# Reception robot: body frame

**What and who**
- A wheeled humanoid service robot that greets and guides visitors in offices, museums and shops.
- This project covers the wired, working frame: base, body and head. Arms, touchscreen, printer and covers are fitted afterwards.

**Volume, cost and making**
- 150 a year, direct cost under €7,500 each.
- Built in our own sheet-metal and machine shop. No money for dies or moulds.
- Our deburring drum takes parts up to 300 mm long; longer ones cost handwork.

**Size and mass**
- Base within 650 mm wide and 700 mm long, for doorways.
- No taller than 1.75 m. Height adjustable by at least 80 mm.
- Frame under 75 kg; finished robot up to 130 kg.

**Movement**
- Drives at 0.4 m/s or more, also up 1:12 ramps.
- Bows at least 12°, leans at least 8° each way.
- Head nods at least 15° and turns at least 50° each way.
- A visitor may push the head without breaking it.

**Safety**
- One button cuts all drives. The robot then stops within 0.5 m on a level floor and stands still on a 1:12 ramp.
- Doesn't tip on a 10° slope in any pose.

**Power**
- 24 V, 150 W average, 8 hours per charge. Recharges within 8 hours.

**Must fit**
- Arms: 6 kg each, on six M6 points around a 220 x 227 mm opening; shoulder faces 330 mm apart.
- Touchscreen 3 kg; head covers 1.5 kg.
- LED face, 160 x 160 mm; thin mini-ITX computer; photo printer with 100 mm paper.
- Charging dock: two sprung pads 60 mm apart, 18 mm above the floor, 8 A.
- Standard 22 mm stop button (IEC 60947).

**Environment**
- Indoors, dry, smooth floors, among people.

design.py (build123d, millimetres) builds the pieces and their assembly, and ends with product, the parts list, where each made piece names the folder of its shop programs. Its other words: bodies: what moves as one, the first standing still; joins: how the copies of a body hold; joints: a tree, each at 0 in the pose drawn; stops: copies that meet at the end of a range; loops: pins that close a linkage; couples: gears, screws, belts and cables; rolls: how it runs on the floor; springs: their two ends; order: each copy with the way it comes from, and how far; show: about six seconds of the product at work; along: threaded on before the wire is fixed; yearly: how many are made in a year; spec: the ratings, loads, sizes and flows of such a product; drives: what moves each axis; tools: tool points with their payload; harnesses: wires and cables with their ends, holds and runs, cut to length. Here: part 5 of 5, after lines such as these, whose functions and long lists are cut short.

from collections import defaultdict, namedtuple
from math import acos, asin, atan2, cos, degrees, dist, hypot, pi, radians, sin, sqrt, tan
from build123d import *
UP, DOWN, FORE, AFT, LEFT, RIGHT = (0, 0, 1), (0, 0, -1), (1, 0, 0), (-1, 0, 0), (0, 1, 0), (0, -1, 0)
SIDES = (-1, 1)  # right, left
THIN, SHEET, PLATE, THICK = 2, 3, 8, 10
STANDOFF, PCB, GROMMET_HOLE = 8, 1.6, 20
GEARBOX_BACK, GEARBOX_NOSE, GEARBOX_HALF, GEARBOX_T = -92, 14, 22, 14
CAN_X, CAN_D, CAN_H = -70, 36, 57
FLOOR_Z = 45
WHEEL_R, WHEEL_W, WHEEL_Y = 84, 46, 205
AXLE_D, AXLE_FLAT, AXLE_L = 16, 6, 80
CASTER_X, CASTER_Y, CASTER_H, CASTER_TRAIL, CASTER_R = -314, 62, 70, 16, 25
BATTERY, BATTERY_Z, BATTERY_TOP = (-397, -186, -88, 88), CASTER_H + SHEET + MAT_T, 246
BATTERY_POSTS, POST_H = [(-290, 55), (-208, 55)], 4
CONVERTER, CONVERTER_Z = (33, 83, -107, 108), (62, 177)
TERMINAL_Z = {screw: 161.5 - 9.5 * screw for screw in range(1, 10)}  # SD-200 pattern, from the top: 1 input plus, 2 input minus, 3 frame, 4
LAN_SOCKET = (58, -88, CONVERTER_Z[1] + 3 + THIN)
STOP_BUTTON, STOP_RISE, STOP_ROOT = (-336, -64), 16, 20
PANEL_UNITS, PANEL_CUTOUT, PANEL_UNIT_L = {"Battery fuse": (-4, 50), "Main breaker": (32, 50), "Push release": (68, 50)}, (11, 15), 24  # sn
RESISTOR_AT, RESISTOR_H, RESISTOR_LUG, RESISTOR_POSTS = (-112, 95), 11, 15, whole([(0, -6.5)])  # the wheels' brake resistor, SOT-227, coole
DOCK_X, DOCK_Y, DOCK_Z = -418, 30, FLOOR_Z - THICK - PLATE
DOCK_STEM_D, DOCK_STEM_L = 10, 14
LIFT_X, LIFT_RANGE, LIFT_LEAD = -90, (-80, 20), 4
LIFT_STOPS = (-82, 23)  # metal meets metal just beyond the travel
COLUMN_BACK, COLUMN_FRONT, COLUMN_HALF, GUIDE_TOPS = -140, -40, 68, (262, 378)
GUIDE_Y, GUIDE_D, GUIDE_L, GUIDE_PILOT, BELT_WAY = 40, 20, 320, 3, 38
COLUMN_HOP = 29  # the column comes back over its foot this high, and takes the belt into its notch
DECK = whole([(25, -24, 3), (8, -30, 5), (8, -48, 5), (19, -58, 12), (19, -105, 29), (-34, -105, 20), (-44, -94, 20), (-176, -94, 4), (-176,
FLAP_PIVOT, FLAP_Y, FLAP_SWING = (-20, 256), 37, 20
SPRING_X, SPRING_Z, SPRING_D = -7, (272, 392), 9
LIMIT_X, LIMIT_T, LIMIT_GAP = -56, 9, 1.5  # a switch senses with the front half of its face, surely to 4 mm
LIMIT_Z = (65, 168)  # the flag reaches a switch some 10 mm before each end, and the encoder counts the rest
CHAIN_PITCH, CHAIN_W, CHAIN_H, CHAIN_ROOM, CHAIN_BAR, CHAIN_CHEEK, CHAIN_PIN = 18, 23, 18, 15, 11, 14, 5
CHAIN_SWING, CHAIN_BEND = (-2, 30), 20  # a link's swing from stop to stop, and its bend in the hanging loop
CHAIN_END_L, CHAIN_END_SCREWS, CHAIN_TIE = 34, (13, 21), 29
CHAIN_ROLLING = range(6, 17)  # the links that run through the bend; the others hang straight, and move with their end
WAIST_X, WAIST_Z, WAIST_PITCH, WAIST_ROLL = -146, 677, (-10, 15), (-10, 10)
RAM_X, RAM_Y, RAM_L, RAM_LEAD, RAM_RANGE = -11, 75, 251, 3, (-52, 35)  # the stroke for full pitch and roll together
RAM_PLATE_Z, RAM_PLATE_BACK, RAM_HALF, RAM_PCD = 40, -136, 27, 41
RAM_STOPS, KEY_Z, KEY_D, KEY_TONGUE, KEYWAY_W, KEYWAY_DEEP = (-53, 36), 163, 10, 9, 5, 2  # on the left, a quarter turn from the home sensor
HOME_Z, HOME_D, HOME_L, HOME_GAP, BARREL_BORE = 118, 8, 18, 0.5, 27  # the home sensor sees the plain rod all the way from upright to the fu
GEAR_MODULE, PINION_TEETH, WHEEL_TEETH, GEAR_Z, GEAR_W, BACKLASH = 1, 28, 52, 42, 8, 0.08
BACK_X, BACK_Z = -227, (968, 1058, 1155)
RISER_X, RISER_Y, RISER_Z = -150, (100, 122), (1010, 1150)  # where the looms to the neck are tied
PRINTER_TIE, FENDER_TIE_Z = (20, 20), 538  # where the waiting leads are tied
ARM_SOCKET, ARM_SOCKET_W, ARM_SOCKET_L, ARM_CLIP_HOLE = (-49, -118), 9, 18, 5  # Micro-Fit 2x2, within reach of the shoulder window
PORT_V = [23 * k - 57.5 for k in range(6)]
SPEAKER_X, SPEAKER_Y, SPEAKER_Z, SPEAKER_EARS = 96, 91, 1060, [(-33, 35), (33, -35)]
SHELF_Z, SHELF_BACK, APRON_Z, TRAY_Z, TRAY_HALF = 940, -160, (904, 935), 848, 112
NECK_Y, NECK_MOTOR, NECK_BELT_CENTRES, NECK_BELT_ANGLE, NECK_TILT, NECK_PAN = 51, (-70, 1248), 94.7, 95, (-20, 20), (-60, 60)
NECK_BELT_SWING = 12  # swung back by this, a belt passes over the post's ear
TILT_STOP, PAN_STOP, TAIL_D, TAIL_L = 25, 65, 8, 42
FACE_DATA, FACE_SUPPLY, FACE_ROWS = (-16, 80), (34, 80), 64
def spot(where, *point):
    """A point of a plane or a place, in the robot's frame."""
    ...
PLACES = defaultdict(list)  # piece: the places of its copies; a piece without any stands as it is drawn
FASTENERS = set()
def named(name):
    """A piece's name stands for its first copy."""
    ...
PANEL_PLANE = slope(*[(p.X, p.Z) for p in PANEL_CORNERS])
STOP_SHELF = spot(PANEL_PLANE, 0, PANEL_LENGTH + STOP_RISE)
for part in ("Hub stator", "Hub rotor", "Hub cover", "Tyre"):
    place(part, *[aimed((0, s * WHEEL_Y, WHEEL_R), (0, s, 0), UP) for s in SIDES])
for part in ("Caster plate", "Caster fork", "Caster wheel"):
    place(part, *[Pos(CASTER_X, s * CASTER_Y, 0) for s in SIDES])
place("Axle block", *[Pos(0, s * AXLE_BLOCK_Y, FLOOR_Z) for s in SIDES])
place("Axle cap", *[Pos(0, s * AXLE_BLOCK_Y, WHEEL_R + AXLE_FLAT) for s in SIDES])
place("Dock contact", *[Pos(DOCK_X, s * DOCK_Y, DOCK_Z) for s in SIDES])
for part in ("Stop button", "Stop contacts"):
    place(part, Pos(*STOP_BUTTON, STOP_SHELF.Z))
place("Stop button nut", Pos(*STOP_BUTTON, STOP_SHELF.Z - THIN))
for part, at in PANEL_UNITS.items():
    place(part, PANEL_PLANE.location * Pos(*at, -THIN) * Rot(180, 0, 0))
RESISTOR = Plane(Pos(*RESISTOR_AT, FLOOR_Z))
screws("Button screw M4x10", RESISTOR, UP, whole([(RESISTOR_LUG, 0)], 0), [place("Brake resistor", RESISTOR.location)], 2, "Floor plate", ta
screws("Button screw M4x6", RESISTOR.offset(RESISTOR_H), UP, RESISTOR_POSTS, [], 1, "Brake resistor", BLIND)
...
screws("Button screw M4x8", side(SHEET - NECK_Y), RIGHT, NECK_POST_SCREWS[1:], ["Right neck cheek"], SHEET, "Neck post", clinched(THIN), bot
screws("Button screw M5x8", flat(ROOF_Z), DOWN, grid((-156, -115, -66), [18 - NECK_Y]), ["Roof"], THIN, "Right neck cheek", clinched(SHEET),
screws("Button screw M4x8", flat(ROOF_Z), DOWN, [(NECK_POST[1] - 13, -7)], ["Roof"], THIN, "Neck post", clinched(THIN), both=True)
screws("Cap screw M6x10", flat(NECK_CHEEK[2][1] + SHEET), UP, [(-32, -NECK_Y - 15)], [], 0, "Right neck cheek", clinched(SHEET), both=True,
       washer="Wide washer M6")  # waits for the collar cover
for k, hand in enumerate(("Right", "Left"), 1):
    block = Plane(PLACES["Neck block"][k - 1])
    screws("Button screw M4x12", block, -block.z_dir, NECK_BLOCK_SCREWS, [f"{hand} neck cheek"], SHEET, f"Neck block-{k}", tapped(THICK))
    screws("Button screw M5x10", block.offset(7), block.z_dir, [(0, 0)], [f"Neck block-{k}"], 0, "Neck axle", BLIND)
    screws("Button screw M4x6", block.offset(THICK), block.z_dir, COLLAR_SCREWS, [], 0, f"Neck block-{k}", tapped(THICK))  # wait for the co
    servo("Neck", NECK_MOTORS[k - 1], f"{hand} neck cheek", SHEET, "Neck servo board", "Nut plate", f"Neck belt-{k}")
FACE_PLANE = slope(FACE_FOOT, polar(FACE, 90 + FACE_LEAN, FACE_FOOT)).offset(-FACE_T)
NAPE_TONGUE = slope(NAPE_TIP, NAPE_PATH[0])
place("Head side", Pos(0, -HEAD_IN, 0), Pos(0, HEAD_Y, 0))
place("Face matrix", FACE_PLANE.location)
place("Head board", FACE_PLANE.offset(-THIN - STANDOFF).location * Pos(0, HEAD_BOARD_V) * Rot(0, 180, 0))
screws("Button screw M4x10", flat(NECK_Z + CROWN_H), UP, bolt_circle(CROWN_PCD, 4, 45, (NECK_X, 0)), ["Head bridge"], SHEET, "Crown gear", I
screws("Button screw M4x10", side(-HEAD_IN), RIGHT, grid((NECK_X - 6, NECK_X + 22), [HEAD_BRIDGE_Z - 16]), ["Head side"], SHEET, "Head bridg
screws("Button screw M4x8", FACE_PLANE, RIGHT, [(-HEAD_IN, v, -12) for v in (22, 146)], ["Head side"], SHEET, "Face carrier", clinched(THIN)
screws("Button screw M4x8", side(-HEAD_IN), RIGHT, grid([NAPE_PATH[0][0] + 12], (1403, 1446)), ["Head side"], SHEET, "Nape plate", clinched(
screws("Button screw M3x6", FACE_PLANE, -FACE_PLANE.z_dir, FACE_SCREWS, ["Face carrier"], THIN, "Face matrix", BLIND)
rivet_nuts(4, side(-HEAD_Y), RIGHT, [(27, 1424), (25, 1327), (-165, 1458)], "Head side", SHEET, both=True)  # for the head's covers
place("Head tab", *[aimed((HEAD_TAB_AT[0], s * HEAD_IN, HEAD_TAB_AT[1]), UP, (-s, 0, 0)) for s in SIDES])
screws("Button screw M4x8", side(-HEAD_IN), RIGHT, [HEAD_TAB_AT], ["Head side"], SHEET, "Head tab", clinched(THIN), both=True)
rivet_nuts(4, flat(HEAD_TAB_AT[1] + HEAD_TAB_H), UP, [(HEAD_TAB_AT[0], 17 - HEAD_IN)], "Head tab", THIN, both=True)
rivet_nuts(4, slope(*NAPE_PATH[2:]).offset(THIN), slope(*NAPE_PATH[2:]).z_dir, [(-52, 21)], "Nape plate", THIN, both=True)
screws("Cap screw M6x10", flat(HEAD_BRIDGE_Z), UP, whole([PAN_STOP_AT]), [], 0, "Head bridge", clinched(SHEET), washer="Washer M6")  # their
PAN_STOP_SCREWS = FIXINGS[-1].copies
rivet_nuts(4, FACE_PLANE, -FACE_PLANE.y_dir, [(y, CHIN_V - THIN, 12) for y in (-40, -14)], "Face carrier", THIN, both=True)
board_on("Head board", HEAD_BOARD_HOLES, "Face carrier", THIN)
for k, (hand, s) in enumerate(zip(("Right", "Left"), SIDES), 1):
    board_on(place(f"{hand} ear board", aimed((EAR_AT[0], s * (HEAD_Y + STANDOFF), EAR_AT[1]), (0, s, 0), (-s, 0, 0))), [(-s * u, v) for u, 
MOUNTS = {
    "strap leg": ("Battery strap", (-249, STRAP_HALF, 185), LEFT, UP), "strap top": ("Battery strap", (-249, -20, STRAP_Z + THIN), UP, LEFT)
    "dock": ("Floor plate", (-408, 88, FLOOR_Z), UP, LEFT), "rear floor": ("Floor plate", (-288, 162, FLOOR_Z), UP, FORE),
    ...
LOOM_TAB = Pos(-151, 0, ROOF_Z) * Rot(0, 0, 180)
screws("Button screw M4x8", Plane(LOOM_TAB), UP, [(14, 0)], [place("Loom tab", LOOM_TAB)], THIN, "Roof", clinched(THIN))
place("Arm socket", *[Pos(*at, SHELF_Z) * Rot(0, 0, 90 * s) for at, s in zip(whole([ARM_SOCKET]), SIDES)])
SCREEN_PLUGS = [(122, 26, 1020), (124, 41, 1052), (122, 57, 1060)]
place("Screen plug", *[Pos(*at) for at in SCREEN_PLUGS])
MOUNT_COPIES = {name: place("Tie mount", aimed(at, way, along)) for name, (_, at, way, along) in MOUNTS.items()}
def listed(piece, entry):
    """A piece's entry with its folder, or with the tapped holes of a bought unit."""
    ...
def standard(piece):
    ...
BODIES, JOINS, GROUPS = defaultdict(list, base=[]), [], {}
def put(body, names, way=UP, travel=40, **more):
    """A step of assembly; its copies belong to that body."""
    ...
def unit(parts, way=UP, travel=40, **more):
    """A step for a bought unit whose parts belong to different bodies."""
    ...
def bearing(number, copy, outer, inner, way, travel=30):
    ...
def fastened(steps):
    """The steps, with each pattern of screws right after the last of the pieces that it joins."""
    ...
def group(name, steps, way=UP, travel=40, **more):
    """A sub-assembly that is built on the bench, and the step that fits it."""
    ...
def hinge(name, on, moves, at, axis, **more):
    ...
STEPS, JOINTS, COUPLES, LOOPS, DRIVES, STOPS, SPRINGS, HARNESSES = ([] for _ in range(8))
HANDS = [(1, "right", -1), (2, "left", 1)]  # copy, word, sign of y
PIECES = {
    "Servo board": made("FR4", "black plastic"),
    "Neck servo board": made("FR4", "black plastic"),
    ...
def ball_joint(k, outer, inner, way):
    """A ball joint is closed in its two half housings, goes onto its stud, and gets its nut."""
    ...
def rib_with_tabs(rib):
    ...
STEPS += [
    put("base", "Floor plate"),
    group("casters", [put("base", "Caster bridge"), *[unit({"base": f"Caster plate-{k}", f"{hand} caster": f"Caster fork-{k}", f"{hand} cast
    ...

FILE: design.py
RIB_STEPS = [
    put("base", "Power board"), put("base", "Brake resistor"),
    *[group(f"{hand} front frame", rib_with_tabs(f"{hand.title()} front rib"), UP, 140) for k, hand, s in HANDS],
    group("rear frame", [put("base", "Rear panel"), put("base", list(PANEL_UNITS), -PANEL_PLANE.z_dir), put("base", ["Stop button", "Stop contacts"]), put("base", "Stop button nut", DOWN, 38),
                         *[group(f"{hand} rear frame", rib_with_tabs(f"{hand.title()} rear rib"), (0, s, 0)) for k, hand, s in HANDS],
                         put("base", "Rib tie", UP, 60), put("base", ["Top tab-1", "Top tab-2"], UP, 60)], UP, 260),
    put("base", "Right strut", RIGHT), put("base", "Left strut", LEFT),
    put("base", "Sensor bracket", AFT), put("base", "Sensor board", AFT, 60)]
JOINS += [["Battery mat-1", "Caster bridge-1", "glue"], ["Strap pad-1", "Battery strap-1", "glue"], *[[named(part), "Rear panel-1", "snap"] for part in PANEL_UNITS]]
for k, hand, s in HANDS:
    JOINTS += [hinge(f"{hand} wheel", "base", f"{hand} wheel", (0, s * WHEEL_Y, WHEEL_R), LEFT),
               hinge(f"{hand} caster swivel", "base", f"{hand} caster", (CASTER_X, s * CASTER_Y, 62), UP),
               hinge(f"{hand} caster wheel", f"{hand} caster", f"{hand} caster wheel", (CASTER_X - CASTER_TRAIL, s * CASTER_Y, CASTER_R), LEFT)]
    DRIVES += [{"joint": f"{hand} wheel", "by": [f"Hub stator-{k}", f"Hub rotor-{k}"], "rated": 10, "peak": 14, "speed": 340}]

# Lift and hips
CHAIN_BODIES = [f"chain link {k}" if k in CHAIN_ROLLING else "hips" if k < CHAIN_ROLLING[0] else "base" for k in range(len(CHAIN_PINS) + 1)]
CHAIN_PARTS = ["Moving chain end-1", *[f"Chain link-{k}" for k in range(1, len(CHAIN_PINS))], "Fixed chain end-1"]
for body, part in zip(CHAIN_BODIES, CHAIN_PARTS):
    BODIES[body].append(part)
STEPS += [
    put("base", "Column foot"),
    group("lift drive", [
        put("base", "Thrust housing"), *[bearing(6201, k, "base", "lift screw", DOWN) for k in (2, 1)],
        group("lift spindle", [unit({"lift screw": "Lift screw", "hips": "Lift nut"}), put("lift screw", "Screw pulley", DOWN, 90), put("lift screw", LIFT_SET_SCREWS[0], FORE, 15),
                               put("lift screw", "Lift spacer", DOWN, 70), put("hips", "Lift tube", UP, 60), put("hips", LIFT_NUT_SCREW, LEFT, 6)])]),
    put("lift screw", LIFT_LOCK_NUT, DOWN, 15),
    put("base", "Lift belt", UP, 430),  # the endless belt goes down the lift tube before the deck closes its top
    # The guide plates are screwed to the column with both shafts in their bushings, so that the shafts line them up
    group("carriage", [
        group("guide 2", [put("base", "Guide plate-2"), put("base", ["Linear bushing-3", "Linear bushing-4"])]), put("hips", ["Guide shaft-1", "Guide shaft-2"], UP, 190),
        group("guide 1", [put("base", "Guide plate-1"), put("base", ["Linear bushing-1", "Linear bushing-2"])], DOWN, 80),
        put("hips", ["Shaft holder-1", "Shaft holder-2"], UP, 65),
        group("deck", [put("hips", "Deck"), put("hips", "Waist post")]),
        put("base", "Column", FORE, 110), *[put("hips", f"{hand.title()} hip side", (0, s, 0)) for k, hand, s in HANDS], put("hips", ["Guide peg-1", "Guide peg-2"]),
        group("guard", [put("hips", "Hip guard"), put("hips", SPRING_NUTS, AFT, 10)], FORE, 130),
        group("hip ring", [put("hips", "Hip ring"), put("hips", "Trip rod", DOWN), put("hips", TRIP_NUTS[0]), put("hips", TRIP_NUTS[1], DOWN, 10), put("hips", "Trip flag", DOWN),
            put("hips", TRIP_NUTS[2], DOWN, 10), put("hips", "Flap bracket"), put("flap", "Flap"),
            put("hips", "Flap pivot-1", RIGHT), put("hips", "Flap pivot-2", LEFT)], DOWN, 240),
        put("hips", ["Flap spring-1", "Flap spring-2"], AFT, 10),  # the springs are stretched and hooked through the keyholes
        put("base", ["Limit switch-1", "Limit switch-2"], AFT, 110)], path=[[0, 0, COLUMN_HOP], [35, 0, 0], [0, 0, 470]]),
    group("lift servo", [put("base", "Lift motor stand"), unit({"base": "Lift gearmotor", "lift motor": "Lift gearmotor shaft"}), put("base", "Servo board-1"),
                         put("lift motor", "Motor pulley-1", DOWN, 30), put("lift motor", LIFT_SET_SCREWS[1], LEFT, 15)], path=[[0, 0, 16], [0, -160, 0]]),
    *RIB_STEPS,
    # The chain comes snapped together: the cheeks of each link spring open over the pins of the next
    group("chain", [*[{"put": CHAIN_PARTS[k::2], **how} for k, how in enumerate(({}, {"in_place": "opened"}))],
                    put("hips", "Chain hanger", RIGHT), put("base", "Chain anchor", LEFT, 60)], UP, 250)]
JOINTS += [hinge(CHAIN_BODIES[k], CHAIN_BODIES[k + 1], CHAIN_BODIES[k], CHAIN_PINS[k].position, AFT, range=[swing - CHAIN_BENDS[k] for swing in CHAIN_SWING], limp=True)
           for k in reversed(CHAIN_ROLLING)]
LOOPS += [{"between": [CHAIN_BODIES[CHAIN_ROLLING[0]], "hips"], "at": CHAIN_PINS[CHAIN_ROLLING[0] - 1].position, "axis": AFT}]
JOINS += [[f"Guide peg-{k}", "Deck-1", "press"] for k in (1, 2)]
JOINTS += [{"name": "lift", "type": "slide", "on": "base", "moves": "hips", "at": [LIFT_X, -GUIDE_Y, sum(GUIDE_TOPS) / 2], "axis": UP, "range": LIFT_RANGE},
           hinge("lift screw", "base", "lift screw", (LIFT_X, 0, FLOOR_Z + 10), UP), hinge("lift motor", "base", "lift motor", LIFT_MOTOR.position, UP),
           hinge("flap", "hips", "flap", (FLAP_PIVOT[0], 0, FLAP_PIVOT[1]), LEFT, range=[0, FLAP_SWING])]
STOPS += [{"joint": "flap", "at": at, "between": ["Flap-1", "Hip ring-1"]} for at in (0, FLAP_SWING)]
STOPS += [{"joint": "lift", "at": at, "between": pair} for at, pair in zip(LIFT_STOPS, (["Shaft holder-1", "Linear bushing-3"], ["Wide washer M8-1", "Linear bushing-1"]))]
SPRINGS += [{"copy": f"Flap spring-{k}", "from": ["flap", [SPRING_X, s * FLAP_Y, SPRING_Z[0]]], "to": ["hips", [SPRING_X, s * FLAP_Y, SPRING_Z[1]]]} for k, hand, s in HANDS]
COUPLES += [{"follows": "lift screw", "drive": "lift", "ratio": -360 / LIFT_LEAD, "between": ["Lift screw-1", "Lift nut-1"], "unit": True},
            {"follows": "lift motor", "drive": "lift screw", "between": ["Motor pulley-1", "Screw pulley-1"], "belt": "Lift belt-1"}]
# 2 N m, or 2.8 at the driver's limit, on a 4 mm lead at 40 % efficiency
DRIVES += [{"joint": "lift", "by": ["Lift gearmotor-1", "Lift gearmotor shaft-1"], "rated": 1250, "peak": 1750, "speed": 10}]

# Waist
STEPS += [
    group("cross", [put("waist cross", "Waist cross"), *[bearing(6001, k, "waist cross", "hips", (s, 0, 0)) for k, hand, s in HANDS],
        *[bearing(6805, k, "waist cross", "chest", (0, s, 0)) for k, hand, s in HANDS]], UP, 60),
    *[put("hips", f"Roll trunnion-{k}", (s, 0, 0)) for k, hand, s in HANDS],
    *[put("chest", f"{hand.title()} cheek", (0, s, 0)) for k, hand, s in HANDS],
    *[put("chest", f"Pitch trunnion-{k}", (0, s, 0), 20) for k, hand, s in HANDS]]
for (k, hand, s), at, (pinion_screw, wheel_screw, key_screw, nut_screw) in zip(HANDS, RAMS, RAM_SET_SCREWS):
    ram, rod, screw, motor = (f"{hand} {part}" for part in ("ram", "rod", "ram screw", "waist motor"))
    STEPS += [
        group(f"{hand} actuator", [
            put(ram, f"Ram plate-{k}"), unit({ram: f"Ram bearing outer ring-{k}", screw: f"Ram bearing inner ring-{k}"}, DOWN),
            group(f"{hand} spindle", [unit({screw: f"Ram screw-{k}", rod: f"Ram nut-{k}"}), put(screw, f"Ram pinion-{k}", DOWN), put(screw, pinion_screw, FORE, 15),
                put(rod, f"Ram rod-{k}", UP, 60), put(rod, nut_screw, RIGHT, 6)]),
            put(screw, RAM_LOCK_NUTS[k - 1], DOWN, 10),
            group(f"{hand} barrel", [put(ram, f"Barrel-{k}"), put(ram, f"Rod bush-{k}", UP, 55)], UP, 230),
            put(ram, f"Ram key-{k}", LEFT, 20), put(ram, key_screw, UP, 10), put(ram, f"Home sensor-{k}", AFT, 15), put(ram, f"Home sensor nut-{k}", AFT, 10),
            put(ram, f"Ram foot-{k}", DOWN),
            group(f"{hand} waist servo", [put(ram, f"Motor stand-{k}"), unit({ram: f"Waist gearmotor-{k}", motor: f"Waist gearmotor shaft-{k}"}), put(ram, f"Servo board-{k + 1}"),
                                          put(motor, f"Ram wheel-{k}", DOWN), put(motor, wheel_screw, FORE, 15)], AFT, 130),
            put(ram, f"Wheel pin-{k}", DOWN, 25), put(ram, f"{hand.title()} ram guard", (0, s, 0)),
            *ball_joint(2 * k - 1, "hips", ram, DOWN), *ball_joint(2 * k, "chest", rod, UP)], path=[[0, 0, 30], [0, s * 80, 0]])]
    JOINS += [[f"Rod bush-{k}", f"Barrel-{k}", "press"], [f"Wheel pin-{k}", f"Ram plate-{k}", "press"]]
    STOPS += [{"joint": f"{hand} ram", "at": limit, "between": [f"Ram rod-{k}", f"Ram key-{k}"]} for limit in RAM_STOPS]
    JOINTS += [{"name": f"{hand} ram foot", "type": "ball", "on": "hips", "moves": ram, "at": at.position, "axis": UP, "range": {"tilt": [-8, 8], "lean": [-7, 7], "turn": [-2, 2]}},
               {"name": f"{hand} ram", "type": "slide", "on": ram, "moves": rod, "at": spot(at, 0, 0, KEY_Z), "axis": UP, "range": RAM_RANGE},
               hinge(screw, ram, screw, spot(at, 0, 0, RAM_PLATE_Z - 5), UP), hinge(motor, ram, motor, RAM_MOTORS[k - 1].position, UP)]
    LOOPS += [{"type": "ball", "between": [rod, "chest"], "at": spot(at, 0, 0, RAM_L), "axis": UP}]
    COUPLES += [{"follows": screw, "drive": f"{hand} ram", "ratio": -360 / RAM_LEAD, "between": [f"Ram screw-{k}", f"Ram nut-{k}"], "unit": True},
                {"follows": motor, "drive": screw, "ratio": -PINION_TEETH / WHEEL_TEETH, "between": [f"Ram wheel-{k}", f"Ram pinion-{k}"]}]
STEPS += [group("waist yoke", [put("chest", "Waist plate"), put("chest", ["Right arch", "Left arch"], DOWN), put("chest", ["Belly tab", "Waist grommet-1", "Waist grommet-2"]),
                               *[put("chest", f"Arch buffer-{k}", (0, s, 0), 10) for k, hand, s in HANDS]], UP, 160),
        put("hips", "Ram fender", FORE)]
JOINS += [[f"Arch buffer-{k}", f"{hand.title()} arch-1", "snap"] for k, hand, s in HANDS]
JOINTS += [hinge("waist roll", "hips", "waist cross", WAIST.position, FORE, range=WAIST_ROLL), hinge("waist pitch", "waist cross", "chest", WAIST.position, LEFT, range=WAIST_PITCH)]
# Both rams work both axes: 450 N each, or 630 at the drivers' limit, on arms of 135 mm in pitch and 75 mm in roll
DRIVES += [{"joint": "waist pitch", "by": ["Waist gearmotor-1", "Waist gearmotor shaft-1"], "rated": 100, "peak": 165, "speed": 12, "with": "waist roll"},
           {"joint": "waist roll", "by": ["Waist gearmotor-2", "Waist gearmotor shaft-2"], "rated": 60, "peak": 90, "speed": 12, "with": "waist pitch"}]

# Chest
STEPS += [
    put("chest", [f"Chest spacer-{k}" for k in range(1, 5)]), put("chest", "Chest floor"),
    group("printer bay", [put("chest", "Printer tray"), put("chest", "Photo chute"), put("chest", "Tray latch", DOWN)]),
    *[group(f"{hand} flank", [put("chest", f"{hand.title()} chest side"), put("chest", [f"{part}-{k}" for part in ("Doubler", "Side tab", "Pin stud", "Round stud")], (0, s, 0))],
        (0, s, 0)) for k, hand, s in HANDS],
    group("shelf", [put("chest", "Card shelf"), put("chest", "Chest board"), put("chest", ["Arm socket-1", "Arm socket-2"])], AFT, 290),
    group("computer", [put("chest", "Chest back"), put("chest", ["Computer", "Computer ports", "Computer cooler", "Computer fan"], FORE)], AFT, 80),
    put("chest", "Apron", FORE)]
JOINS += [[f"Arm socket-{k}", "Card shelf-1", "snap"] for k in (1, 2)]
SPEAKER_STEP = group("speakers", [put("chest", "Speaker panel"), *[put("chest", [f"Speaker-{k}", f"Speaker dome-{k}"], FORE, 50) for k in (1, 2)], put("chest", "Camera bracket", FORE)],
        FORE, 80)

# Neck
STEPS += [
    group("neck", [
        group("differential", [
            group("crown", [put("head", "Crown gear"), bearing(608, 3, "head", "neck cradle", DOWN), put("neck cradle", "Crown spacer"), bearing(608, 4, "head", "neck cradle", UP)]),
            put("neck cradle", "Spider", DOWN, 60), put("head", "Head bridge"), put("neck cradle", "Stop spacer", UP, 20), put("neck cradle", "Stop arm", UP, 15),
            put("neck cradle", SPIDER_NUT, UP, 10), put("neck cradle", "Neck axle", LEFT, 90), put("neck cradle", SPIDER_SCREW, FORE, 25),
            *[group(f"{hand} gear", [put(f"{hand} side gear", f"Side gear-{k}"), put(f"{hand} side gear", f"Gear bush-{k}", (0, s, 0))], (0, s, 0), 50) for k, hand, s in HANDS]]),
        put("chest", "Neck post", DOWN),
        # The endless belts go over the post's ears and onto the side gears before the cheeks close the frame
        *[put("chest", f"Neck belt-{k}", (0, s, 0), turn={"at": NECK.position, "axis": LEFT, "angle": NECK_BELT_SWING}) for k, hand, s in HANDS],
        *[group(f"{hand} neck servo", [
            put("chest", f"Neck block-{k}"), bearing(608, k, "chest", "neck cradle", (0, -s, 0)), put("chest", f"{hand.title()} neck cheek", (0, -s, 0)),
            unit({"chest": f"Neck gearmotor-{k}", f"{hand} neck motor": f"Neck gearmotor shaft-{k}"}, (0, s, 0)), put("chest", f"Nut plate-{k}", (0, -s, 0)),
            put(f"{hand} neck motor", [f"Slip hub-{k}", f"Neck pulley-{k}"], (0, -s, 0)), put(f"{hand} neck motor", NECK_SET_SCREWS[k - 1], FORE, 15)], (0, s, 0)) for k, hand, s in HANDS],
        *[put("chest", f"Neck servo board-{k}", (0, s, 0), 60) for k, hand, s in HANDS],
        group("roof", [put("chest", "Roof"), put("chest", ["Loom tab", "Roof grommet-1", "Roof grommet-2"]), put("chest", ["Cable duct-1", "Cable duct-2"], -BROW.z_dir)], DOWN)], UP, 60),
    SPEAKER_STEP]
JOINS += [[f"Bearing 608 outer ring-{k}", "Crown gear-1", "press"] for k in (3, 4)] + [[f"Cable duct-{k}", "Roof-1", "glue"] for k in (1, 2)]
JOINTS += [hinge("neck tilt", "chest", "neck cradle", NECK.position, LEFT, range=NECK_TILT), hinge("neck pan", "neck cradle", "head", spot(NECK, 0, 0, 36), UP, range=NECK_PAN)]
STOPS += [{"joint": "neck tilt", "at": s * TILT_STOP, "between": ["Spider-1", "Neck post-1"]} for s in SIDES]
STOPS += [{"joint": "neck pan", "at": -s * PAN_STOP, "between": [screw, "Stop arm-1"]} for s, screw in zip(SIDES, PAN_STOP_SCREWS)]
for k, hand, s in HANDS:
    gear, motor = f"{hand} side gear", f"{hand} neck motor"
    JOINS += [[f"Gear bush-{k}", f"Side gear-{k}", "press"]]
    JOINTS += [hinge(gear, "neck cradle", gear, spot(NECK, 0, s * NECK_BELT_Y, 0), LEFT), hinge(motor, "chest", motor, NECK_MOTORS[k - 1].position, LEFT)]
    COUPLES += [{"follows": gear, "drive": "neck pan", "ratio": -s, "between": [f"Side gear-{k}", "Crown gear-1"]},
                {"follows": motor, "drive": "neck tilt" if hand == "right" else gear, "between": [f"Neck pulley-{k}", f"Side gear-{k}"], "belt": f"Neck belt-{k}"}]
# Both motors carry the tilt: 2 x 2 N m x 30 / 20 teeth makes 6 N m, of which 4 are rated
# The slip hubs give way at 6 N m on the head, a push of 32 N at its top, with 26 MPa in the bevel teeth
DRIVES += [{"joint": "neck tilt", "by": ["Neck gearmotor-1", "Neck gearmotor shaft-1"], "rated": 4, "peak": 5.5, "speed": 45, "with": "neck pan"},
           {"joint": "neck pan", "by": ["Neck gearmotor-2", "Neck gearmotor shaft-2"], "rated": 2, "peak": 5, "speed": 60, "with": "neck tilt"}]

# Head
STEPS += [
    group("right temple", [put("head", "Head side-1"), put("head", "Head tab-1", LEFT)], RIGHT),
    group("face", [put("head", "Face carrier"), put("head", "Face matrix", FORE), put("head", "Head board", AFT)], path=[[0, 8, 0], [60, 0, 0]]),
    put("head", "Nape plate", path=[[0, 8, 0], [-80, 0, 0]]), group("left temple", [put("head", "Head side-2"), put("head", "Head tab-2", RIGHT)], LEFT),
    put("head", "Right ear board", RIGHT), put("head", "Left ear board", LEFT)]

STEPS += [put("chest", [f"Screen plug-{k}" for k in (1, 2, 3)], FORE),  # they come moulded on their leads and hang on them
          put("base", ["Terminal boot-1", "Terminal boot-2"], path=[[0, 0, 15], [0, -40, 0], [-260, 0, 0]])]
JOINS += [[f"Terminal boot-{k}", "Battery-1", "press"] for k in (1, 2)]

# Wiring: its nets, and its ways inside the frame
# Rails
#   +24V   battery, 25.6 V, behind its 25 A fuse and the shunt. The dock or the inlet charges it at 8 A, each through an ideal diode, whether the robot is on or off
#   MAIN   all that draws current, behind the 20 A main breaker; from it 7.5 A to the converter (+24VC), which the power board sheds while the robot sleeps on the dock
#   +24VM  motors, behind two 30 A relays in series and a precharge relay, which the stop button drops: wheels (+24VW) 15 A, lift (+24VL) 3 A, spine (+24VS) 15 A;
#          there 3 A to each waist servo, 1 A to each neck servo, 5 A to each arm module, 3 A to the printer (+24VP)
#   +12V   converter, 10 A up the spine: computer (+12VP) 7 A, amplifier, head (+12VH) 3 A, touchscreen (+12VT) 2.5 A; sensor board (+12VS) 0.5 A
#   +5V    head board, 5 A: face matrix 3 A and ear lights 1 A
#   Power wires are silicone, rated 32 A in 2.5 mm2, 29 A in AWG14, 22 A in AWG16, 16 A in AWG18 and 9 A in AWG22
# Drivers and inputs
#   hub motors and their Hall sensors: wheel board, by the hub leads. It ramps the speed by 1 m/s2 at most. Without power its relays put the wheels on the brake resistor;
#          the push release opens that loop so that the robot can be wheeled, and the board doesn't drive until it is shut again
#   five gearmotors: a servo board on each, by its motor lead; the encoder is on that board; lead screws and gearing hold without brakes
#   lift limit switches: servo board 1; both are normally closed and conduct in mid-travel, so a broken lead reads as an end. Ram home sensors: servo boards 2 and 3
#   stop button: all three relay coils on the power board, whose controller reads it, the contacts, the battery, the dock and the inlet
#   tilt sensor: on the chest board; less the waist's angles it gives the floor's slope. Over 2 degrees the controller must lower the lift and hold the chest plumb
#   sonars: sensor board. Belly cover's touch sensor: servo board 3. Fan: on the computer. The neck's encoders turn less than once;
#          the head board's motion sensor tells when a hub has slipped
#   All boards, and the arms' leads, share one CAN bus on twisted pairs, which the chest board joins to the computer by USB
def plug(board, ref, **more):
    return {"board": named(board), "ref": ref, **more}


def end(on, by, at, out, **more):
    return {"on": named(on), "by": by, "at": at, "out": out, **more}


def open_end(at, out, body="base"):
    """A lead that waits for what is fitted later: the printer, the router, or a sensor in a cover."""
    return {"by": "open", "at": at, "out": out, "body": body}


def tie(host, at, along=UP):
    return {"tie": named(host), "at": at, "along": along}


def mounts(d, *names):
    """Ties on tie mounts, for a loom of that diameter."""
    return {name: tie(MOUNT_COPIES[name], Vector(MOUNTS[name][1]) + Vector(MOUNTS[name][2]) * (4.7 + d / 2), MOUNTS[name][3]) for name in names}


def riser(y):
    """The ties of a loom that goes from the card shelf up the chest's back."""
    return {"shelf": tie("Card shelf", (RISER_X, y, SHELF_Z + 3), AFT), **{name: tie("Chest back", (BACK_X + 5, y, z)) for name, z in zip(("low", "high"), RISER_Z)}}


def covered(cover, *via):
    return {"via": list(via), "cover": cover}


def straight(a, b, *leads):
    """Wires between like pins, from pin 1: net, size and colour, amps."""
    return [[net, f"{a}.{pin}", f"{b}.{pin}", *rest] for pin, (net, *rest) in enumerate(leads, 1)]


def supply(a, b, rail, amps, size=22):
    return straight(a, b, (rail, f"AWG{size} silicone red", amps), ("GND", f"AWG{size} silicone black", amps))


def can_pair(a, b, kind="1x2x0.14 twisted pair robot cable", d=2.4, pin=3):
    """The CAN bus, a 120 ohm pair on that pin and the next."""
    return [{"kind": kind, "d": d, "from": a, "to": b, "cores": [["CANH", str(pin), str(pin), "yellow", 0.05], ["CANL", str(pin + 1), str(pin + 1), "green", 0.05]]}]

def tabs(part):
    """The two tabs on the back of a unit in the rear panel."""
    return [end(part, "spade 6.3", spot(PLACES[part][0], 0, -7 * s, -PANEL_UNIT_L), PANEL_PLANE.z_dir) for s in SIDES]


def terminals(*numbers):
    """Screws of the converter, by their numbers."""
    pins = {str(n): Vector(CONVERTER[0] + 14, CONVERTER[2] + 3, TERMINAL_Z[n]) for n in numbers}
    return end("Converter terminals", "ferrule", sum(pins.values(), Vector()) / len(pins), RIGHT, pins=pins)


def sonar(a, b, k):
    return straight(a, b, ("+3V3", "AWG26 red", 0.01), (f"PING{k}", "AWG26 orange"), (f"ECHO{k}", "AWG26 yellow"), ("GND", "AWG26 black", 0.01))


def harness(name, ends, holds, runs, wires=(), **more):
    HARNESSES.append({"name": name, "ends": ends, "holds": holds, "runs": runs, "wires": list(wires), **more})


FUSE_TABS, BREAKER_TABS, RELEASE_TABS = map(tabs, PANEL_UNITS)
POSTS = [end("Battery", "ring M6", (*at, BATTERY_TOP + POST_H), (0, s, 0), row=UP) for at, s in zip(BATTERY_POSTS, SIDES)]
harness("Battery link", {"plus": POSTS[0], "fuse": FUSE_TABS[0]}, {}, [["plus", 150, (-280, -8, 268), (-243, -18, 292), "fuse"]],
        [["BATTERY", "plus.1", "fuse.1", "2.5 mm2 silicone red", 16]], after="Left ear board-1")
harness("Battery lead", {"power": plug("Power board", "J1"), "minus": POSTS[1], "fuse": FUSE_TABS[1], "loop": plug("Power board", "J12", keyed="this plug is male, the battery's female"),
                         "line": BREAKER_TABS[0], "load": BREAKER_TABS[1]},
        mounts(9.5, "strap leg", "strap shoulder"),
        [["power", 135, "strap leg"], ["loop", 135, "strap leg"], ["strap leg", 115, (-220, 102, 245), "minus"], ["strap leg", 110, (-249, 98, 256), "strap shoulder"],
         ["strap shoulder", 125, (-240, 10, 285), "fuse"], ["strap shoulder", 90, (-243, 32, 285), "line"], ["strap shoulder", 110, (-238, 24, 295), "load"]],
        [["GND", "power.1", "minus.1", "2.5 mm2 silicone black", 16], ["+24V", "power.2", "fuse.1", "2.5 mm2 silicone red", 16],
         ["PACK", "loop.1", "line.1", "2.5 mm2 silicone orange", 16], ["MAIN", "loop.2", "load.1", "2.5 mm2 silicone orange", 16]], after="Left ear board-1")
harness("Brake loop", {"wheels": plug("Wheel board", "J7"), "line": RELEASE_TABS[0], "load": RELEASE_TABS[1],
                       **{name: end("Brake resistor", "ring M4", spot(RESISTOR, *at, RESISTOR_H), way, row=UP) for name, at, way in zip(("return", "feed"), RESISTOR_POSTS, (FORE, AFT))}},
        {**mounts(7.5, "brake front", "brake rear", "strap foot"), "fork": {"at": (-264, 96, 262), "along": UP}},
        [["wheels", 155, (14, 45, 105), (-5, 82, 75), "brake front", 54, "return"], ["feed", 58, "brake rear"],
         ["brake front", 140, (-112, 95, 70), "brake rear", 105, "strap foot", 165, (-266, 98, 185), "fork", 80, "line"], ["fork", 95, "load"]],
        [["GND", "wheels.1", "return.1", "AWG14 silicone black", 12], ["LOOP", "wheels.2", "line.1", "AWG14 silicone blue", 12], ["BRAKE", "load.1", "feed.1", "AWG14 silicone blue", 12]])
harness("Stop loop", {"power": plug("Power board", "J9"), "button": end("Stop contacts", "ferrule", (*STOP_BUTTON, STOP_SHELF.Z - 38), DOWN, row=LEFT, pitch=8)},
        {**mounts(4, "strap top"), "panel": tie("Rear panel", spot(PANEL_PLANE, -70, 20, -4.5), PANEL_PLANE.y_dir)},
        [covered("sleeve", "power", 365, (-200, 130, 200), (-240, 118, 260), (-264, 60, 268), "strap top", 130, (-275, -60, 260), (-309, -70, 276), "panel", 65, (-315, -66, 330), "button")],
        straight("power", "button", ("STOP", "AWG22 red", 0.02), ("COIL", "AWG22 black", 0.02)))
harness("Dock lead", {"power": plug("Power board", "J2"), **{hand: end(f"Dock contact-{k}", "ring M4", (DOCK_X, s * DOCK_Y, DOCK_Z + DOCK_STEM_L), (0, -s, 0), row=UP) for k, hand, s in HANDS}},
        mounts(5, "rear floor", "dock"),
        [covered("sleeve", "power", 110, (-248, 138, 100), "rear floor", 270, (-340, 180, 110), (-362, 153, 138), (-390, 130, 105), "dock"), ["dock", 130, (-414, 0, 62), "right"],
            ["dock", 110, (-420, 12, 56), "left"]],
        [["GND", "power.1", "right.1", "AWG18 silicone black", 8], ["DOCK", "power.2", "left.1", "AWG18 silicone red", 8]])
harness("Wheel loom", {"power": plug("Power board", "J5"), "bus": plug("Power board", "J7"), "wheels": plug("Wheel board", "J1"), "node": plug("Wheel board", "J2")},
        mounts(7, "column low", "column front"),
        [["power", 110, (-116, 102, 115), "column low"], ["bus", 130, (-135, 100, 105), "column low"], covered("tape", "column low", 60, (-32, 76, 120), "column front"),
            ["column front", 80, "wheels"], ["column front", 80, "node"]],
        straight("power", "wheels", ("GND", "AWG16 silicone black", 8), ("+24VW", "AWG16 silicone red", 8)) + straight("bus", "node", ("GND", "AWG24 black")),
        cables=can_pair("bus", "node", pin=2))
harness("Converter loom", {"power": plug("Power board", "J4"), "in": terminals(1, 2), "out": terminals(6, 9)},
        mounts(6.5, "column high", "converter left", "converter right"),
        [covered("braid", "power", 245, (-185, 180, 130), (-125, 95, 135), "column high", 130, (0, 72, 135), "converter left", 120, "converter right"),
            ["converter right", 100, (30, -135, 138), "in"], ["converter right", 115, (34, -145, 110), "out"]],
        [["+24VC", "power.1", "in.1", "AWG18 silicone red", 5], ["GND", "power.2", "in.2", "AWG18 silicone black", 5], ["GND", "power.3", "out.6", "AWG16 silicone black", 8.5],
            ["+12VC", "power.4", "out.9", "AWG16 silicone red", 8.5]])
harness("Lift bus", {"power": plug("Power board", "J6"), "servo": plug("Servo board-1", "J1")}, mounts(5, "left aisle", "right aisle", "stand"),
        [covered("blue sleeve", "power", 105, (-170, 102, 85), "left aisle", 105, "right aisle", 140, (-190, -120, 58), "stand", 170, (-196, -135, 185), (-172, -122, 195), "servo")],
            supply("power", "servo", "+24VL>+24VM", 2.5), cables=can_pair("power", "servo"))
harness("Limit leads", {**{name: end(f"Limit switch-{k}", "lead", (LIMIT_X - 15, -COLUMN_HALF - LIMIT_T / 2, LIMIT_Z[k - 1]), AFT, row=UP, pitch=1.3) for k, name in ((1, "low"), (2, "high"))},
                        "down": plug("Servo board-1", "J3", keyed="labels"), "up": plug("Servo board-1", "J4", keyed="labels")}, mounts(4, "rib root", "column right"),
        [covered("sleeve", "low", 115, (-95, -95, 75), "rib root", 170, (-135, -150, 205), "down"),
            covered("sleeve", "high", 44, "column right", 95, (-94, -102, 105), "rib root", 170, (-135, -140, 205), "up")],
        [wire for a, b in (("down", "low"), ("up", "high"))  # white is a sensor's NC output
         for wire in straight(a, b, ("+24VM", "AWG26 brown", 0.02), (f"{b.upper()}_END", "AWG26 white"), ("GND", "AWG26 blue", 0.02))])
harness("Sensor loom", {"power": plug("Power board", "J10"), "charge": plug("Power board", "J3"), "node": plug("Sensor board", "J1"), "inlet": plug("Sensor board", "J3"),
                        "echo": plug("Sensor board", "J4", keyed="labels"), "rear sonar": open_end((-470, -100, 222), (0.8, 0, 0.6))},
                            mounts(6, "left lane", "right lane", "rib leg", "rib arch", "strap rear"),
        [["power", 190, (-125, 160, 100), (-153, 100, 75), "left lane"], ["charge", 130, (-195, 106, 95), "left lane"],
         covered("braid", "left lane", 125, "right lane", 200, (-125, -135, 56), (-70, -160, 80), "rib leg", 122, (-52, -172, 188), "rib arch"),
             covered("sleeve", "rib arch", 152, (8, -270, 165), (-6, -282, 128), "node"), covered("sleeve", "rib arch", 152, (2, -270, 165), (-20, -288, 128), "inlet"),
         covered("sleeve", "rib arch", 172, (0, -268, 165), (-34, -284, 122), "echo"), covered("white sleeve", "right lane", 350, (-160, -25, 75), (-176, -70, 95), (-205, -112, 160),
             (-205, -95, 245), "strap rear", 245, (-320, -88, 272), (-398, -100, 272), "rear sonar")],
        supply("power", "node", "+12VS", 0.1, 26) + straight("charge", "inlet", ("INLET", "AWG18 silicone red", 8), ("GND", "AWG18 silicone black", 8)) + sonar("echo", "rear sonar", 0),
        cables=can_pair("power", "node"))
harness("Sonar lead", {"node": plug("Sensor board", "J5", keyed="labels"), "sonar": open_end((-100, -268, 16), UP)}, mounts(4, "skirt"),
        [covered("white sleeve", "node", 180, (-55, -268, 92), (-95, -235, 85), (-110, -192, 66), "skirt", 70, "sonar")], sonar("node", "sonar", 1))
harness("Network lead", {"socket": end("Network socket", "lead", (LAN_SOCKET[0], LAN_SOCKET[1] + 17, LAN_SOCKET[2] + 10), LEFT), "router": open_end((152, -10, 22), (-0.1, 0.7, 0.7))},
        mounts(5, "lid", "bow"),
        [["socket", 150, "lid", 305, (78, 165, 168), (100, 182, 110), (102, 140, 62), "bow", 120, (146, 25, 52), "router"]],
            cables=[{"kind": "Cat5e white patch cable", "d": 5, "from": "socket", "to": "router"}])
harness("Spine", {"power": plug("Power board", "J8"), "bus": plug("Power board", "J11", keyed="either bus socket does"), "chest": plug("Chest board", "J1"),
                  "node": plug("Chest board", "J13", keyed="labels")},
        {"root": {"at": (-160, 182, 145), "along": (-0.3, -0.35, 0.9)}, **mounts(9.5, "rib head"),
            **{name: tie(part, spot(at, CHAIN_TIE, 0), DOWN) for name, (part, at) in zip(("deck", "anchor"), CHAIN_ENDS.items())},
            "arch": tie("Right arch", (-175, -89, 716)), "shelf": tie("Card shelf", (SHELF_BACK - 6, -26, SHELF_Z - 18))},
        [["power", 67, "root"], ["bus", 100, "root"], ["shelf", 135, (-160, -40, 995), "node"],
         covered("braid", "root", 305, (-222, 112, 270), "rib head", 165, (-228, 78, 462), "anchor"),
         {**covered("braid", "anchor", CHAIN_PITCH * (len(CHAIN_PINS) - 1) + 2 * CHAIN_TIE, "deck"), "chain": True},
         covered("braid", "deck", 250, (-240, -52, 600), "arch", 245, (-205, -92, 797), (-185, -55, 875), "shelf", 140, (-160, -26, 1005), "chest")],
        straight("power", "chest", ("+12V", "AWG16 silicone orange", 9), ("+24VS", "AWG14 silicone red", 12), ("GND", "AWG16 silicone black", 9), ("GND", "AWG14 silicone black", 12)),
        cables=can_pair("bus", "node", "1x2x0.14 screened twisted pair robot cable", 2.9, 2))  # the screen's drain wire goes to pin 1 at the power board only
SERVOS = [("Servo board-1", "Lift gearmotor-1", LIFT_MOTOR, 2.5), *[(f"Servo board-{k + 1}", f"Waist gearmotor-{k}", RAM_MOTORS[k - 1], 2.5) for k in (1, 2)],
          *[(f"Neck servo board-{k}", f"Neck gearmotor-{k}", NECK_MOTORS[k - 1], 0.6) for k in (1, 2)]]
for k, (board, motor, at, amps) in enumerate(SERVOS, 1):
    harness(f"Motor lead {k}", {"servo": plug(board, "J2"), "motor": end(motor, "solder", spot(at, CAN_X, 0, GEARBOX_T + CAN_H), Plane(at).z_dir, row=Plane(at).y_dir, pitch=22)},
            {"can": tie(motor, spot(at, CAN_X + CAN_D / 2 + 2, 0, GEARBOX_T + CAN_H - 12), Plane(at).z_dir)},
            [["servo", 31, "can", 75, spot(at, -54, 0, 95), "motor"]], straight("servo", "motor", ("M1", "AWG22 silicone red", amps), ("M2", "AWG22 silicone black", amps)))
for k, hand, s in HANDS:
    letter = hand[0].upper()
    harness(f"{hand.title()} hub lead", {"hub": end(f"Hub stator-{k}", "lead", (0, s * (WHEEL_Y - AXLE_L), WHEEL_R), (0, -s, 0), pitch=0), "phases": plug("Wheel board", f"J{2 * k + 1}"),
            "hall": plug("Wheel board", f"J{2 * k + 2}")},
            {"fork": {"at": (-4, s * 95, 90), "along": (0, -s, 0.5)}}, [covered("sleeve", "hub", 33, "fork"), ["fork", 80, (-14, s * 66, 108), "phases"],
                ["fork", 100, (-8, s * 45, 95), "hall"]],
            [[f"{letter}_{phase}", f"phases.{n}", f"hub.{n}", f"AWG16 silicone {colour}", 11.7] for n, (phase, colour) in enumerate(zip("UVW", ("yellow", "green", "blue")), 1)]
            + [[net, f"hall.{n}", f"hub.{n + 3}", f"AWG26 {colour}", 0.01] for n, (net, colour) in enumerate(zip(("+12V", *[f"{letter}_HALL{h}" for h in range(3)], "GND"),
                ("red", "yellow", "green", "blue", "black")), 1)])
    harness(f"{hand.title()} waist bus", {"chest": plug("Chest board", f"J{k + 1}"), "servo": plug(f"Servo board-{k + 1}", "J1")},
            {"shelf": tie("Card shelf", (SHELF_BACK - 5, s * 60, SHELF_Z - 18), DOWN), "cheek": tie(f"{hand.title()} cheek", (-135, s * 34, 752), FORE)},
            [covered("blue sleeve", "chest", 110, (-144, s * 63, 985), "shelf", 230, (-186, s * 69, 810), (-186, s * 69, 788), (-185, s * 62, 770), "cheek", 190, (-80, s * 38, 742),
                (-58, s * 50, 705), "servo")], supply("chest", "servo", f"+24V{k - 1}>+24VM", 2.5), cables=can_pair("chest", "servo"))
    harness(f"{hand.title()} home lead", {"servo": plug(f"Servo board-{k + 1}", "J3", keyed="labels"),
            "sensor": end(f"Home sensor-{k}", "lead", spot(PLACES["Home sensor"][k - 1], 0, 0, HOME_L), AFT, row=UP, pitch=1.3)}, {},
            [covered("white sleeve", "servo", 85, spot(RAMS[k - 1], -66, 24, 140), "sensor")],
            straight("servo", "sensor", ("+24VM", "AWG26 brown", 0.02), ("LOW_END", "AWG26 black"), ("GND", "AWG26 blue", 0.02)))
    harness(f"{hand.title()} arm bus", {"chest": plug("Chest board", f"J{k + 13}", keyed="either arm fits either socket"),
            "arm": end(f"Arm socket-{k}", "Micro-Fit 2x2", spot(PLACES["Arm socket"][k - 1], -ARM_SOCKET_L / 2, 0, ARM_SOCKET_W / 2), (0, -s, 0), drawn=f"Arm socket-{k}")}, {},
            [covered("blue sleeve", "chest", 100, (-49, s * 68, 985), "arm")],
            supply("chest", "arm", f"+24V{k + 3}", 3, 20), cables=can_pair("chest", "arm", "1x2x0.34 twisted pair", 3))
    harness(f"{hand.title()} neck bus", {"chest": plug("Chest board", f"J{k + 3}", keyed="five-pin PH, which only the two like neck leads have"), "servo": plug(f"Neck servo board-{k}", "J1")},
            riser(s * RISER_Y[0]),
            [covered("blue sleeve", "chest", 100, (-108, s * 85, 980), "shelf", 120, (-205, s * 100, 962), "low", 145, "high", 230, (-190, s * 104, 1182), (-100, s * 108, 1188),
                (-77, s * 108, 1214), "servo")], supply("chest", "servo", f"+24V{k + 1}>+24VM", 0.6, 24), cables=can_pair("chest", "servo"))
    harness(f"{hand.title()} speaker lead", {"chest": plug("Chest board", f"J{k + 9}", keyed="labels"),
            "speaker": end(f"Speaker-{k}", "solder", (SPEAKER_X - 38, s * SPEAKER_Y, SPEAKER_Z - 15), AFT, row=LEFT, pitch=10)},
            {"shelf": tie("Card shelf", (10, s * 70, SHELF_Z + 2), FORE)}, [covered("sleeve", "chest", 140, (-50, s * 40, 978), "shelf", 145, (36, s * 78, 975), (28, s * 88, 1030),
                "speaker")],
            straight("chest", "speaker", (f"{letter}_PLUS", "AWG22 red", 1), (f"{letter}_MINUS", "AWG22 black", 1)))
    harness(f"{hand.title()} ear lead", {"head": plug("Head board", f"J{k + 3}", keyed="the lead works either way round"), "ear": plug(f"{hand.title()} ear board", "J1")}, {},
            [covered("sleeve", "head", 140, (-45, s * 60, 1475), (-78, s * 88, 1435), "ear")], straight("head", "ear", ("+5V", "AWG26 red", 0.5), (f"EAR_{letter}>DIM", "AWG26 white"),
                ("GND", "AWG26 black", 0.5)))
harness("Head bus", {"chest": plug("Chest board", "J6"), "head": plug("Head board", "J1")},
        {**riser(-RISER_Y[1]), "roof": tie("Loom tab", spot(LOOM_TAB, -3, 0, 17)), "tongue": tie("Nape plate", spot(NAPE_TONGUE, 0, 12, 5), NAPE_TONGUE.y_dir),
            "nape": tie("Nape plate", (-123, 0, 1424))},
        [covered("braid", "chest", 130, (-90, -95, 982), "shelf", 120, (-205, -122, 962), "low", 145, "high", 210, (-195, -110, 1168), (-155, -30, 1170), "roof", 185, (-166, 0, 1320),
            "tongue", 53, "nape", 160, (-90, 10, 1480), "head")], supply("chest", "head", "+12VH", 1.9), cables=can_pair("chest", "head"))
harness("Face ribbon", {"head": plug("Head board", "J2", exit=DOWN), "face": end("Face matrix", "IDC 16", spot(FACE_PLANE, *FACE_DATA), -FACE_PLANE.z_dir, row=RIGHT, exit=UP)}, {},
        [["head", 95, (-12, -16, 1450), "face"]], cables=[{"kind": "ribbon 16-way", "from": "head", "to": "face"}])
harness("Face supply", {"head": plug("Head board", "J3"), "face": end("Face matrix", "JST VH 2", spot(FACE_PLANE, *FACE_SUPPLY), -FACE_PLANE.z_dir, row=RIGHT)}, {},
        [["head", 130, (-38, 34, 1450), "face"]], straight("head", "face", ("+5V", "AWG20 silicone red", 3), ("GND", "AWG20 silicone black", 3)))
PORTS = [end("Computer ports", kind, spot(PLACES["Computer"][0], 85, v, PCB + 8), LEFT, row=UP) for kind, v in zip(("barrel", "USB-A", "jack", "HDMI", "USB-A"), PORT_V)]
harness("Computer supply", {"chest": plug("Chest board", "J7"), "computer": PORTS[0]}, {}, [covered("sleeve", "chest", 215, (-90, 85, 1000), (-175, 138, 1002), "computer")],
        straight("chest", "computer", ("+12VP", "AWG18 silicone red", 5), ("GND", "AWG18 silicone black", 5)))
harness("Printer lead", {"chest": plug("Chest board", "J16"), "printer": open_end((76, -128, 990), (-0.45, 0.65, -0.6), "chest")},
        {"shelf": tie("Card shelf", (*PRINTER_TIE, SHELF_Z + 3), FORE)},
        [covered("grey sleeve", "chest", 110, (-32, 2, 985), "shelf", 200, (66, -10, 944), (66, -62, 948), "printer")],
        straight("chest", "printer", ("+24VP", "AWG20 silicone red", 2), ("GND", "AWG20 silicone black", 2)))
harness("Belly lead", {"servo": plug("Servo board-3", "J4", keyed="labels"), "sensor": open_end((24, -46, 330), (0, 0.9, 0.4), "hips")},
        {"fender": tie("Ram fender", (DECK[0][0] + THIN + 2, 0, FENDER_TIE_Z), DOWN)},
        [covered("sleeve", "servo", 285, (-62, 50, 680), (10, 5, 625), (48, 0, 582), "fender", 250, (24, 8, 440), (24, 10, 374), "sensor")],
        straight("servo", "sensor", ("+24VM", "AWG26 brown", 0.02), ("HIGH_END", "AWG26 black"), ("GND", "AWG26 blue", 0.02)))
harness("USB lead", {"chest": plug("Chest board", "J8"), "computer": PORTS[1]}, {}, [["chest", 210, (-140, 70, 1015), (-175, 140, 1025), "computer"]],
        cables=[{"kind": "black USB cable", "d": 3.5, "from": "chest", "to": "computer"}])
harness("Sound lead", {"chest": plug("Chest board", "J9"), "computer": PORTS[2]}, {}, [["chest", 235, (-100, 80, 1025), (-175, 140, 1048), "computer"]],
        cables=[{"kind": "black screened audio cable", "d": 3, "from": "chest", "to": "computer"}])
harness("Touchscreen leads", {"chest": plug("Chest board", "J12"), "video": PORTS[3], "touch": PORTS[4],
        **{f"screen {n}": end(f"Screen plug-{n + 1}", "mould", at, UP) for n, at in enumerate(SCREEN_PLUGS)}},
        {"brow": tie("Roof", spot(BROW, 30, 11, 5), -BROW.y_dir)},
        [["chest", 300, (-60, 30, 1080), (-15, 30, 1155), (20, 30, 1172), "brow"], ["video", 355, (-175, 148, 1075), (-70, 60, 1130), (15, 30, 1170), "brow"],
            ["touch", 345, (-175, 142, 1098), (-70, 55, 1140), (15, 30, 1170), "brow"],
         ["brow", 175, (114, 28, 1112), "screen 0"], ["brow", 145, (114, 39, 1112), "screen 1"], ["brow", 140, (114, 52, 1112), "screen 2"]],
        cables=[{"kind": "2x0.34 cable", "d": 4, "from": "chest", "to": "screen 0", "cores": [["+12VT", "1", "1", "red", 1], ["GND", "2", "2", "black", 1]]},
                {"kind": "black HDMI cable", "d": 5, "from": "video", "to": "screen 1"}, {"kind": "black USB cable", "d": 4, "from": "touch", "to": "screen 2"}])

ORDER = fastened(STEPS)

product = {
    "name": "V.4 service robot frame",
    "yearly": 150,
    "pieces": {piece: listed(piece, entry) for piece, entry in {**PIECES, **{f: standard(f) for f in sorted(FASTENERS)}}.items()},
    "bodies": BODIES,
    "joins": JOINS,  # all threads without a locking ring also get thread locker, which isn't listed
    "joints": JOINTS,
    "stops": STOPS,
    "loops": LOOPS,
    "couples": COUPLES,
    "springs": SPRINGS,
    "drives": DRIVES,
    # What the frame gets later: an arm module on each shoulder, the touchscreen, and the head's covers
    "tools": [*[{"on": f"{hand.title()} chest side-1", "at": [-75, s * 230, 1100], "payload_kg": 6} for k, hand, s in HANDS],
              {"on": "Roof-1", "at": [110, 0, 1120], "payload_kg": 3}, {"on": "Head bridge-1", "at": [-50, 0, 1440], "payload_kg": 1.5}],
    "rolls": {"along": FORE, "wheels": [[f"{hand} {joint}", f"{piece}-{k}"] for joint, piece in (("wheel", "Tyre"), ("caster wheel", "Caster wheel")) for k, hand, s in HANDS]},
    "harnesses": HARNESSES,
    "order": [{"group": name, "steps": steps} for name, steps in GROUPS.items()] + ORDER,
    "show": [{"move": {"roll": 250}, "seconds": 1.3}, {"light": True, "seconds": 0.2}, {"move": {"lift": -55, "waist pitch": 12, "waist roll": 0, "neck tilt": 15}, "seconds": 1.5},
             {"move": {"waist pitch": 0, "neck tilt": -10, "neck pan": -45, "waist roll": 8}, "seconds": 1.2}, {"move": {"neck pan": 45, "waist pitch": 0, "waist roll": -8}, "seconds": 1.5},
             {"move": {"lift": 0, "neck tilt": 0, "neck pan": 0, "waist pitch": 0, "waist roll": 0}, "seconds": 1.3}],
    "spec": {"grams": 66000, "volts": 24, "watts": 150, "run_hours": 8},
}
